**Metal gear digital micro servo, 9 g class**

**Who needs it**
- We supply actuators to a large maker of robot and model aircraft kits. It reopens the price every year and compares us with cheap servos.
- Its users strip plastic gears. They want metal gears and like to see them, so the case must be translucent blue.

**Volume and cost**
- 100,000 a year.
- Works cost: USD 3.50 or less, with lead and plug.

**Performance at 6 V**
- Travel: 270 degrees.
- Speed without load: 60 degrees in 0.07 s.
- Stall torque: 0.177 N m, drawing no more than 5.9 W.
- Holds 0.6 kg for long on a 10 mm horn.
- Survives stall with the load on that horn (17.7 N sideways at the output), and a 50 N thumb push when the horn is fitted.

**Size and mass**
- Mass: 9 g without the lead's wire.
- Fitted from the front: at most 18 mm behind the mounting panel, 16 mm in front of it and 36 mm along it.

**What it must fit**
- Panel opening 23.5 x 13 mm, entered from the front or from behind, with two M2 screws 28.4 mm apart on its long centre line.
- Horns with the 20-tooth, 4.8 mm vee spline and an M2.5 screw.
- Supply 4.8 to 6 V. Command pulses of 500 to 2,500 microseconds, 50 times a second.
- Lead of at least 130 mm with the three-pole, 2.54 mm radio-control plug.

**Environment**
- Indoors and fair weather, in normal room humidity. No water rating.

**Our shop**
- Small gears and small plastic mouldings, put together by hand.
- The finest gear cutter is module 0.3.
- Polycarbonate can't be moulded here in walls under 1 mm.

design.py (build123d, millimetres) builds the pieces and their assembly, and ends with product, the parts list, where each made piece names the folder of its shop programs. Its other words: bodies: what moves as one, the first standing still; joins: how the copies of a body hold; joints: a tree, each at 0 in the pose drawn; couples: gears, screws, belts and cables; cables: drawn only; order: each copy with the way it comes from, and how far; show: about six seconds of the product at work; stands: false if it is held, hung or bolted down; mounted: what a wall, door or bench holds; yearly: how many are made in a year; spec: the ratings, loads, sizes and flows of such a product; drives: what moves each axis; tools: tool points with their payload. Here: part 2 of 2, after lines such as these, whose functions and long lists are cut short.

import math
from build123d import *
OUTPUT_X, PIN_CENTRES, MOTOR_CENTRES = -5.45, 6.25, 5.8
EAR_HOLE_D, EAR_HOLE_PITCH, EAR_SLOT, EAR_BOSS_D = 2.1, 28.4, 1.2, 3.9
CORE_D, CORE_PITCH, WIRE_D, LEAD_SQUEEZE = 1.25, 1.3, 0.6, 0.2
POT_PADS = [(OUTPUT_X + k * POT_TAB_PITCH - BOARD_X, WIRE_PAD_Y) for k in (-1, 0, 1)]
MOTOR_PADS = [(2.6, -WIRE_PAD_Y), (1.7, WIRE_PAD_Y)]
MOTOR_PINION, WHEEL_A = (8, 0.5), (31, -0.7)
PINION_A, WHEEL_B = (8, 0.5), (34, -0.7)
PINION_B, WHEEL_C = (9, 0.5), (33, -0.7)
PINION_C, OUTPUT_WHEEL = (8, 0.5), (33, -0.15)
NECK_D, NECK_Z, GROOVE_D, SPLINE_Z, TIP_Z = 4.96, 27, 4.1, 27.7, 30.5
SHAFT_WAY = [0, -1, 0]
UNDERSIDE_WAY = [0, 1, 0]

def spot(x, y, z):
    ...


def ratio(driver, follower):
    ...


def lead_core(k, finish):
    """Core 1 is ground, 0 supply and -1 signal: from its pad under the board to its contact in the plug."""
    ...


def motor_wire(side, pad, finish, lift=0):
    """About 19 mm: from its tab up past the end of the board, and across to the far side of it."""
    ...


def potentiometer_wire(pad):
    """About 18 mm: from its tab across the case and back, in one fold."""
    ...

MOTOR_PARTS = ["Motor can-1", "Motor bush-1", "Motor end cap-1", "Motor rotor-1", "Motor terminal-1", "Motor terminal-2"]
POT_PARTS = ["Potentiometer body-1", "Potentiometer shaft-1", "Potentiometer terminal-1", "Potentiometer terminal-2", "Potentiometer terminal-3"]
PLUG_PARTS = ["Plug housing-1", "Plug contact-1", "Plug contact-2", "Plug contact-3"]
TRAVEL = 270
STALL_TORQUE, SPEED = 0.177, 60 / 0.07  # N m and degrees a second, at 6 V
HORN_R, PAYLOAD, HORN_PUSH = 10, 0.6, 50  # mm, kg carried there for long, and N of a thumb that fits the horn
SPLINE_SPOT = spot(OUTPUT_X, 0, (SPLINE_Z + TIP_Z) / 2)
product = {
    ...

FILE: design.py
    "couples": [
        {"follows": "gear C", "drive": "output", "ratio": ratio(OUTPUT_WHEEL, PINION_C), "between": ["Pinion C-1", "Output gear-1"]},
        {"follows": "gear B", "drive": "gear C", "ratio": ratio(WHEEL_C, PINION_B), "between": ["Pinion B-1", "Wheel C-1"]},
        {"follows": "gear A", "drive": "gear B", "ratio": ratio(WHEEL_B, PINION_A), "between": ["Pinion A-1", "Wheel B-1"]},
        {"follows": "rotor", "drive": "gear A", "ratio": ratio(WHEEL_A, MOTOR_PINION), "between": ["Motor pinion-1", "Wheel A-1"]},
    ],
    # Stall: the motor's 1.27 mN m behind the bridge, times 249, times 0.6 for meshes and bores, gives 0.19 N m. It holds a third of its stall torque for long.
    "drives": [{"joint": "output", "by": ["Motor can-1", "Motor rotor-1"], "rated": STALL_TORQUE / 3, "peak": STALL_TORQUE, "speed": SPEED, "brake": False}],
    "tools": [{"on": "Output gear-1", "at": spot(OUTPUT_X + HORN_R, 0, TIP_Z), "payload_kg": PAYLOAD}],
    # Rails: 4.8 to 6 V, 0.98 A at stall, from the receiver by the red core (J1.2) and back by the brown (J1.1); 3.3 V, 7 mA, from regulator U2.
    # Motor: bridge Q1 to Q4 (5 A, each gate driven by itself, with dead time, braking and a stall time-out), by two wires from J2.
    # Potentiometer: 3.3 V, wiper and ground by three wires from J3 to the 12-bit converter of controller U1.
    # Command pulses: the orange core (J1.3) through R1 to U1. No holding brake, fan or stop button: cutting the supply stops the drive.
    "cables": [
        lead_core(1, "#4a2c24 plastic"), lead_core(0, "#d81e2c plastic"), lead_core(-1, "#f58a2a plastic"),
        motor_wire(1, MOTOR_PADS[0], "red plastic"), motor_wire(-1, MOTOR_PADS[1], "black plastic", WIRE_D),
        *[potentiometer_wire(pad) for pad in POT_PADS],
    ],
    "order": [
        {"put": ["Middle case-1"]},
        {"put": ["Centre pin-1"], "from": SHAFT_WAY, "travel": 5},
        {"put": POT_PARTS, "from": UNDERSIDE_WAY, "travel": 25},
        {"group": "motor", "steps": [{"put": MOTOR_PARTS}, {"put": ["Motor pinion-1"], "from": SHAFT_WAY, "travel": 4}]},
        {"put": ["@motor"], "from": UNDERSIDE_WAY, "travel": 20},
        *[step for k in "ABC" for step in (
            {"group": f"gear {k}", "steps": [{"put": [f"Pinion {k}-1"]}, {"put": [f"Wheel {k}-1"], "from": UNDERSIDE_WAY, "travel": 3}]},
            {"put": [f"@gear {k}"], "from": SHAFT_WAY, "travel": 12})],
        # An anvil under the potentiometer's shaft takes the press
        {"put": ["Output gear-1"], "from": SHAFT_WAY, "travel": 8},
        # Teeth and bearings get a film of grease, which is no piece
        {"put": ["Top cover-1"], "from": SHAFT_WAY, "travel": 18},
        {"put": PLUG_PARTS, "from": [0, 0, 1], "travel": 5},
        # Motor and potentiometer come with their wires on. These and the lead are soldered to the board in a nest beside the case;
        # the board is then pressed into the bottom cover, and the wires fold as that closes
        {"group": "base", "steps": [{"put": ["Bottom cover-1"]}, {"put": ["Control board-1"], "from": SHAFT_WAY, "travel": 6}]},
        {"put": ["@base"], "from": UNDERSIDE_WAY, "travel": 8},
        {"put": ["Case screw-1", "Case screw-2"], "from": UNDERSIDE_WAY, "travel": 22},
        {"put": ["Label-1"], "from": [0, 0, 1], "travel": 5},
    ],
    "show": [
        {"move": {"output": TRAVEL / 2}, "seconds": 1.5},
        {"move": {"output": -TRAVEL / 2}, "seconds": 2.5},
        {"move": {"output": 45}, "seconds": 1.2},
        {"move": {"output": 0}, "seconds": 0.8},
    ],
    "stands": False,
    "mounted": ["Top cover-1"],
    "spec": {
        "grams": 9,
        "volts": 6, "watts": 5.9,
        "loads": [{"joint": "output", "newton_metres": STALL_TORQUE},
                  {"on": "Output gear-1", "at": SPLINE_SPOT, "newtons": 1000 * STALL_TORQUE / HORN_R, "way": [0, 0, -1]},
                  {"on": "Output gear-1", "at": SPLINE_SPOT, "newtons": HORN_PUSH, "way": UNDERSIDE_WAY}],
        "mates": [["Output gear-1", "M2.5"], ["Top cover-1", f"holes {EAR_HOLE_PITCH}"]],
    },
}
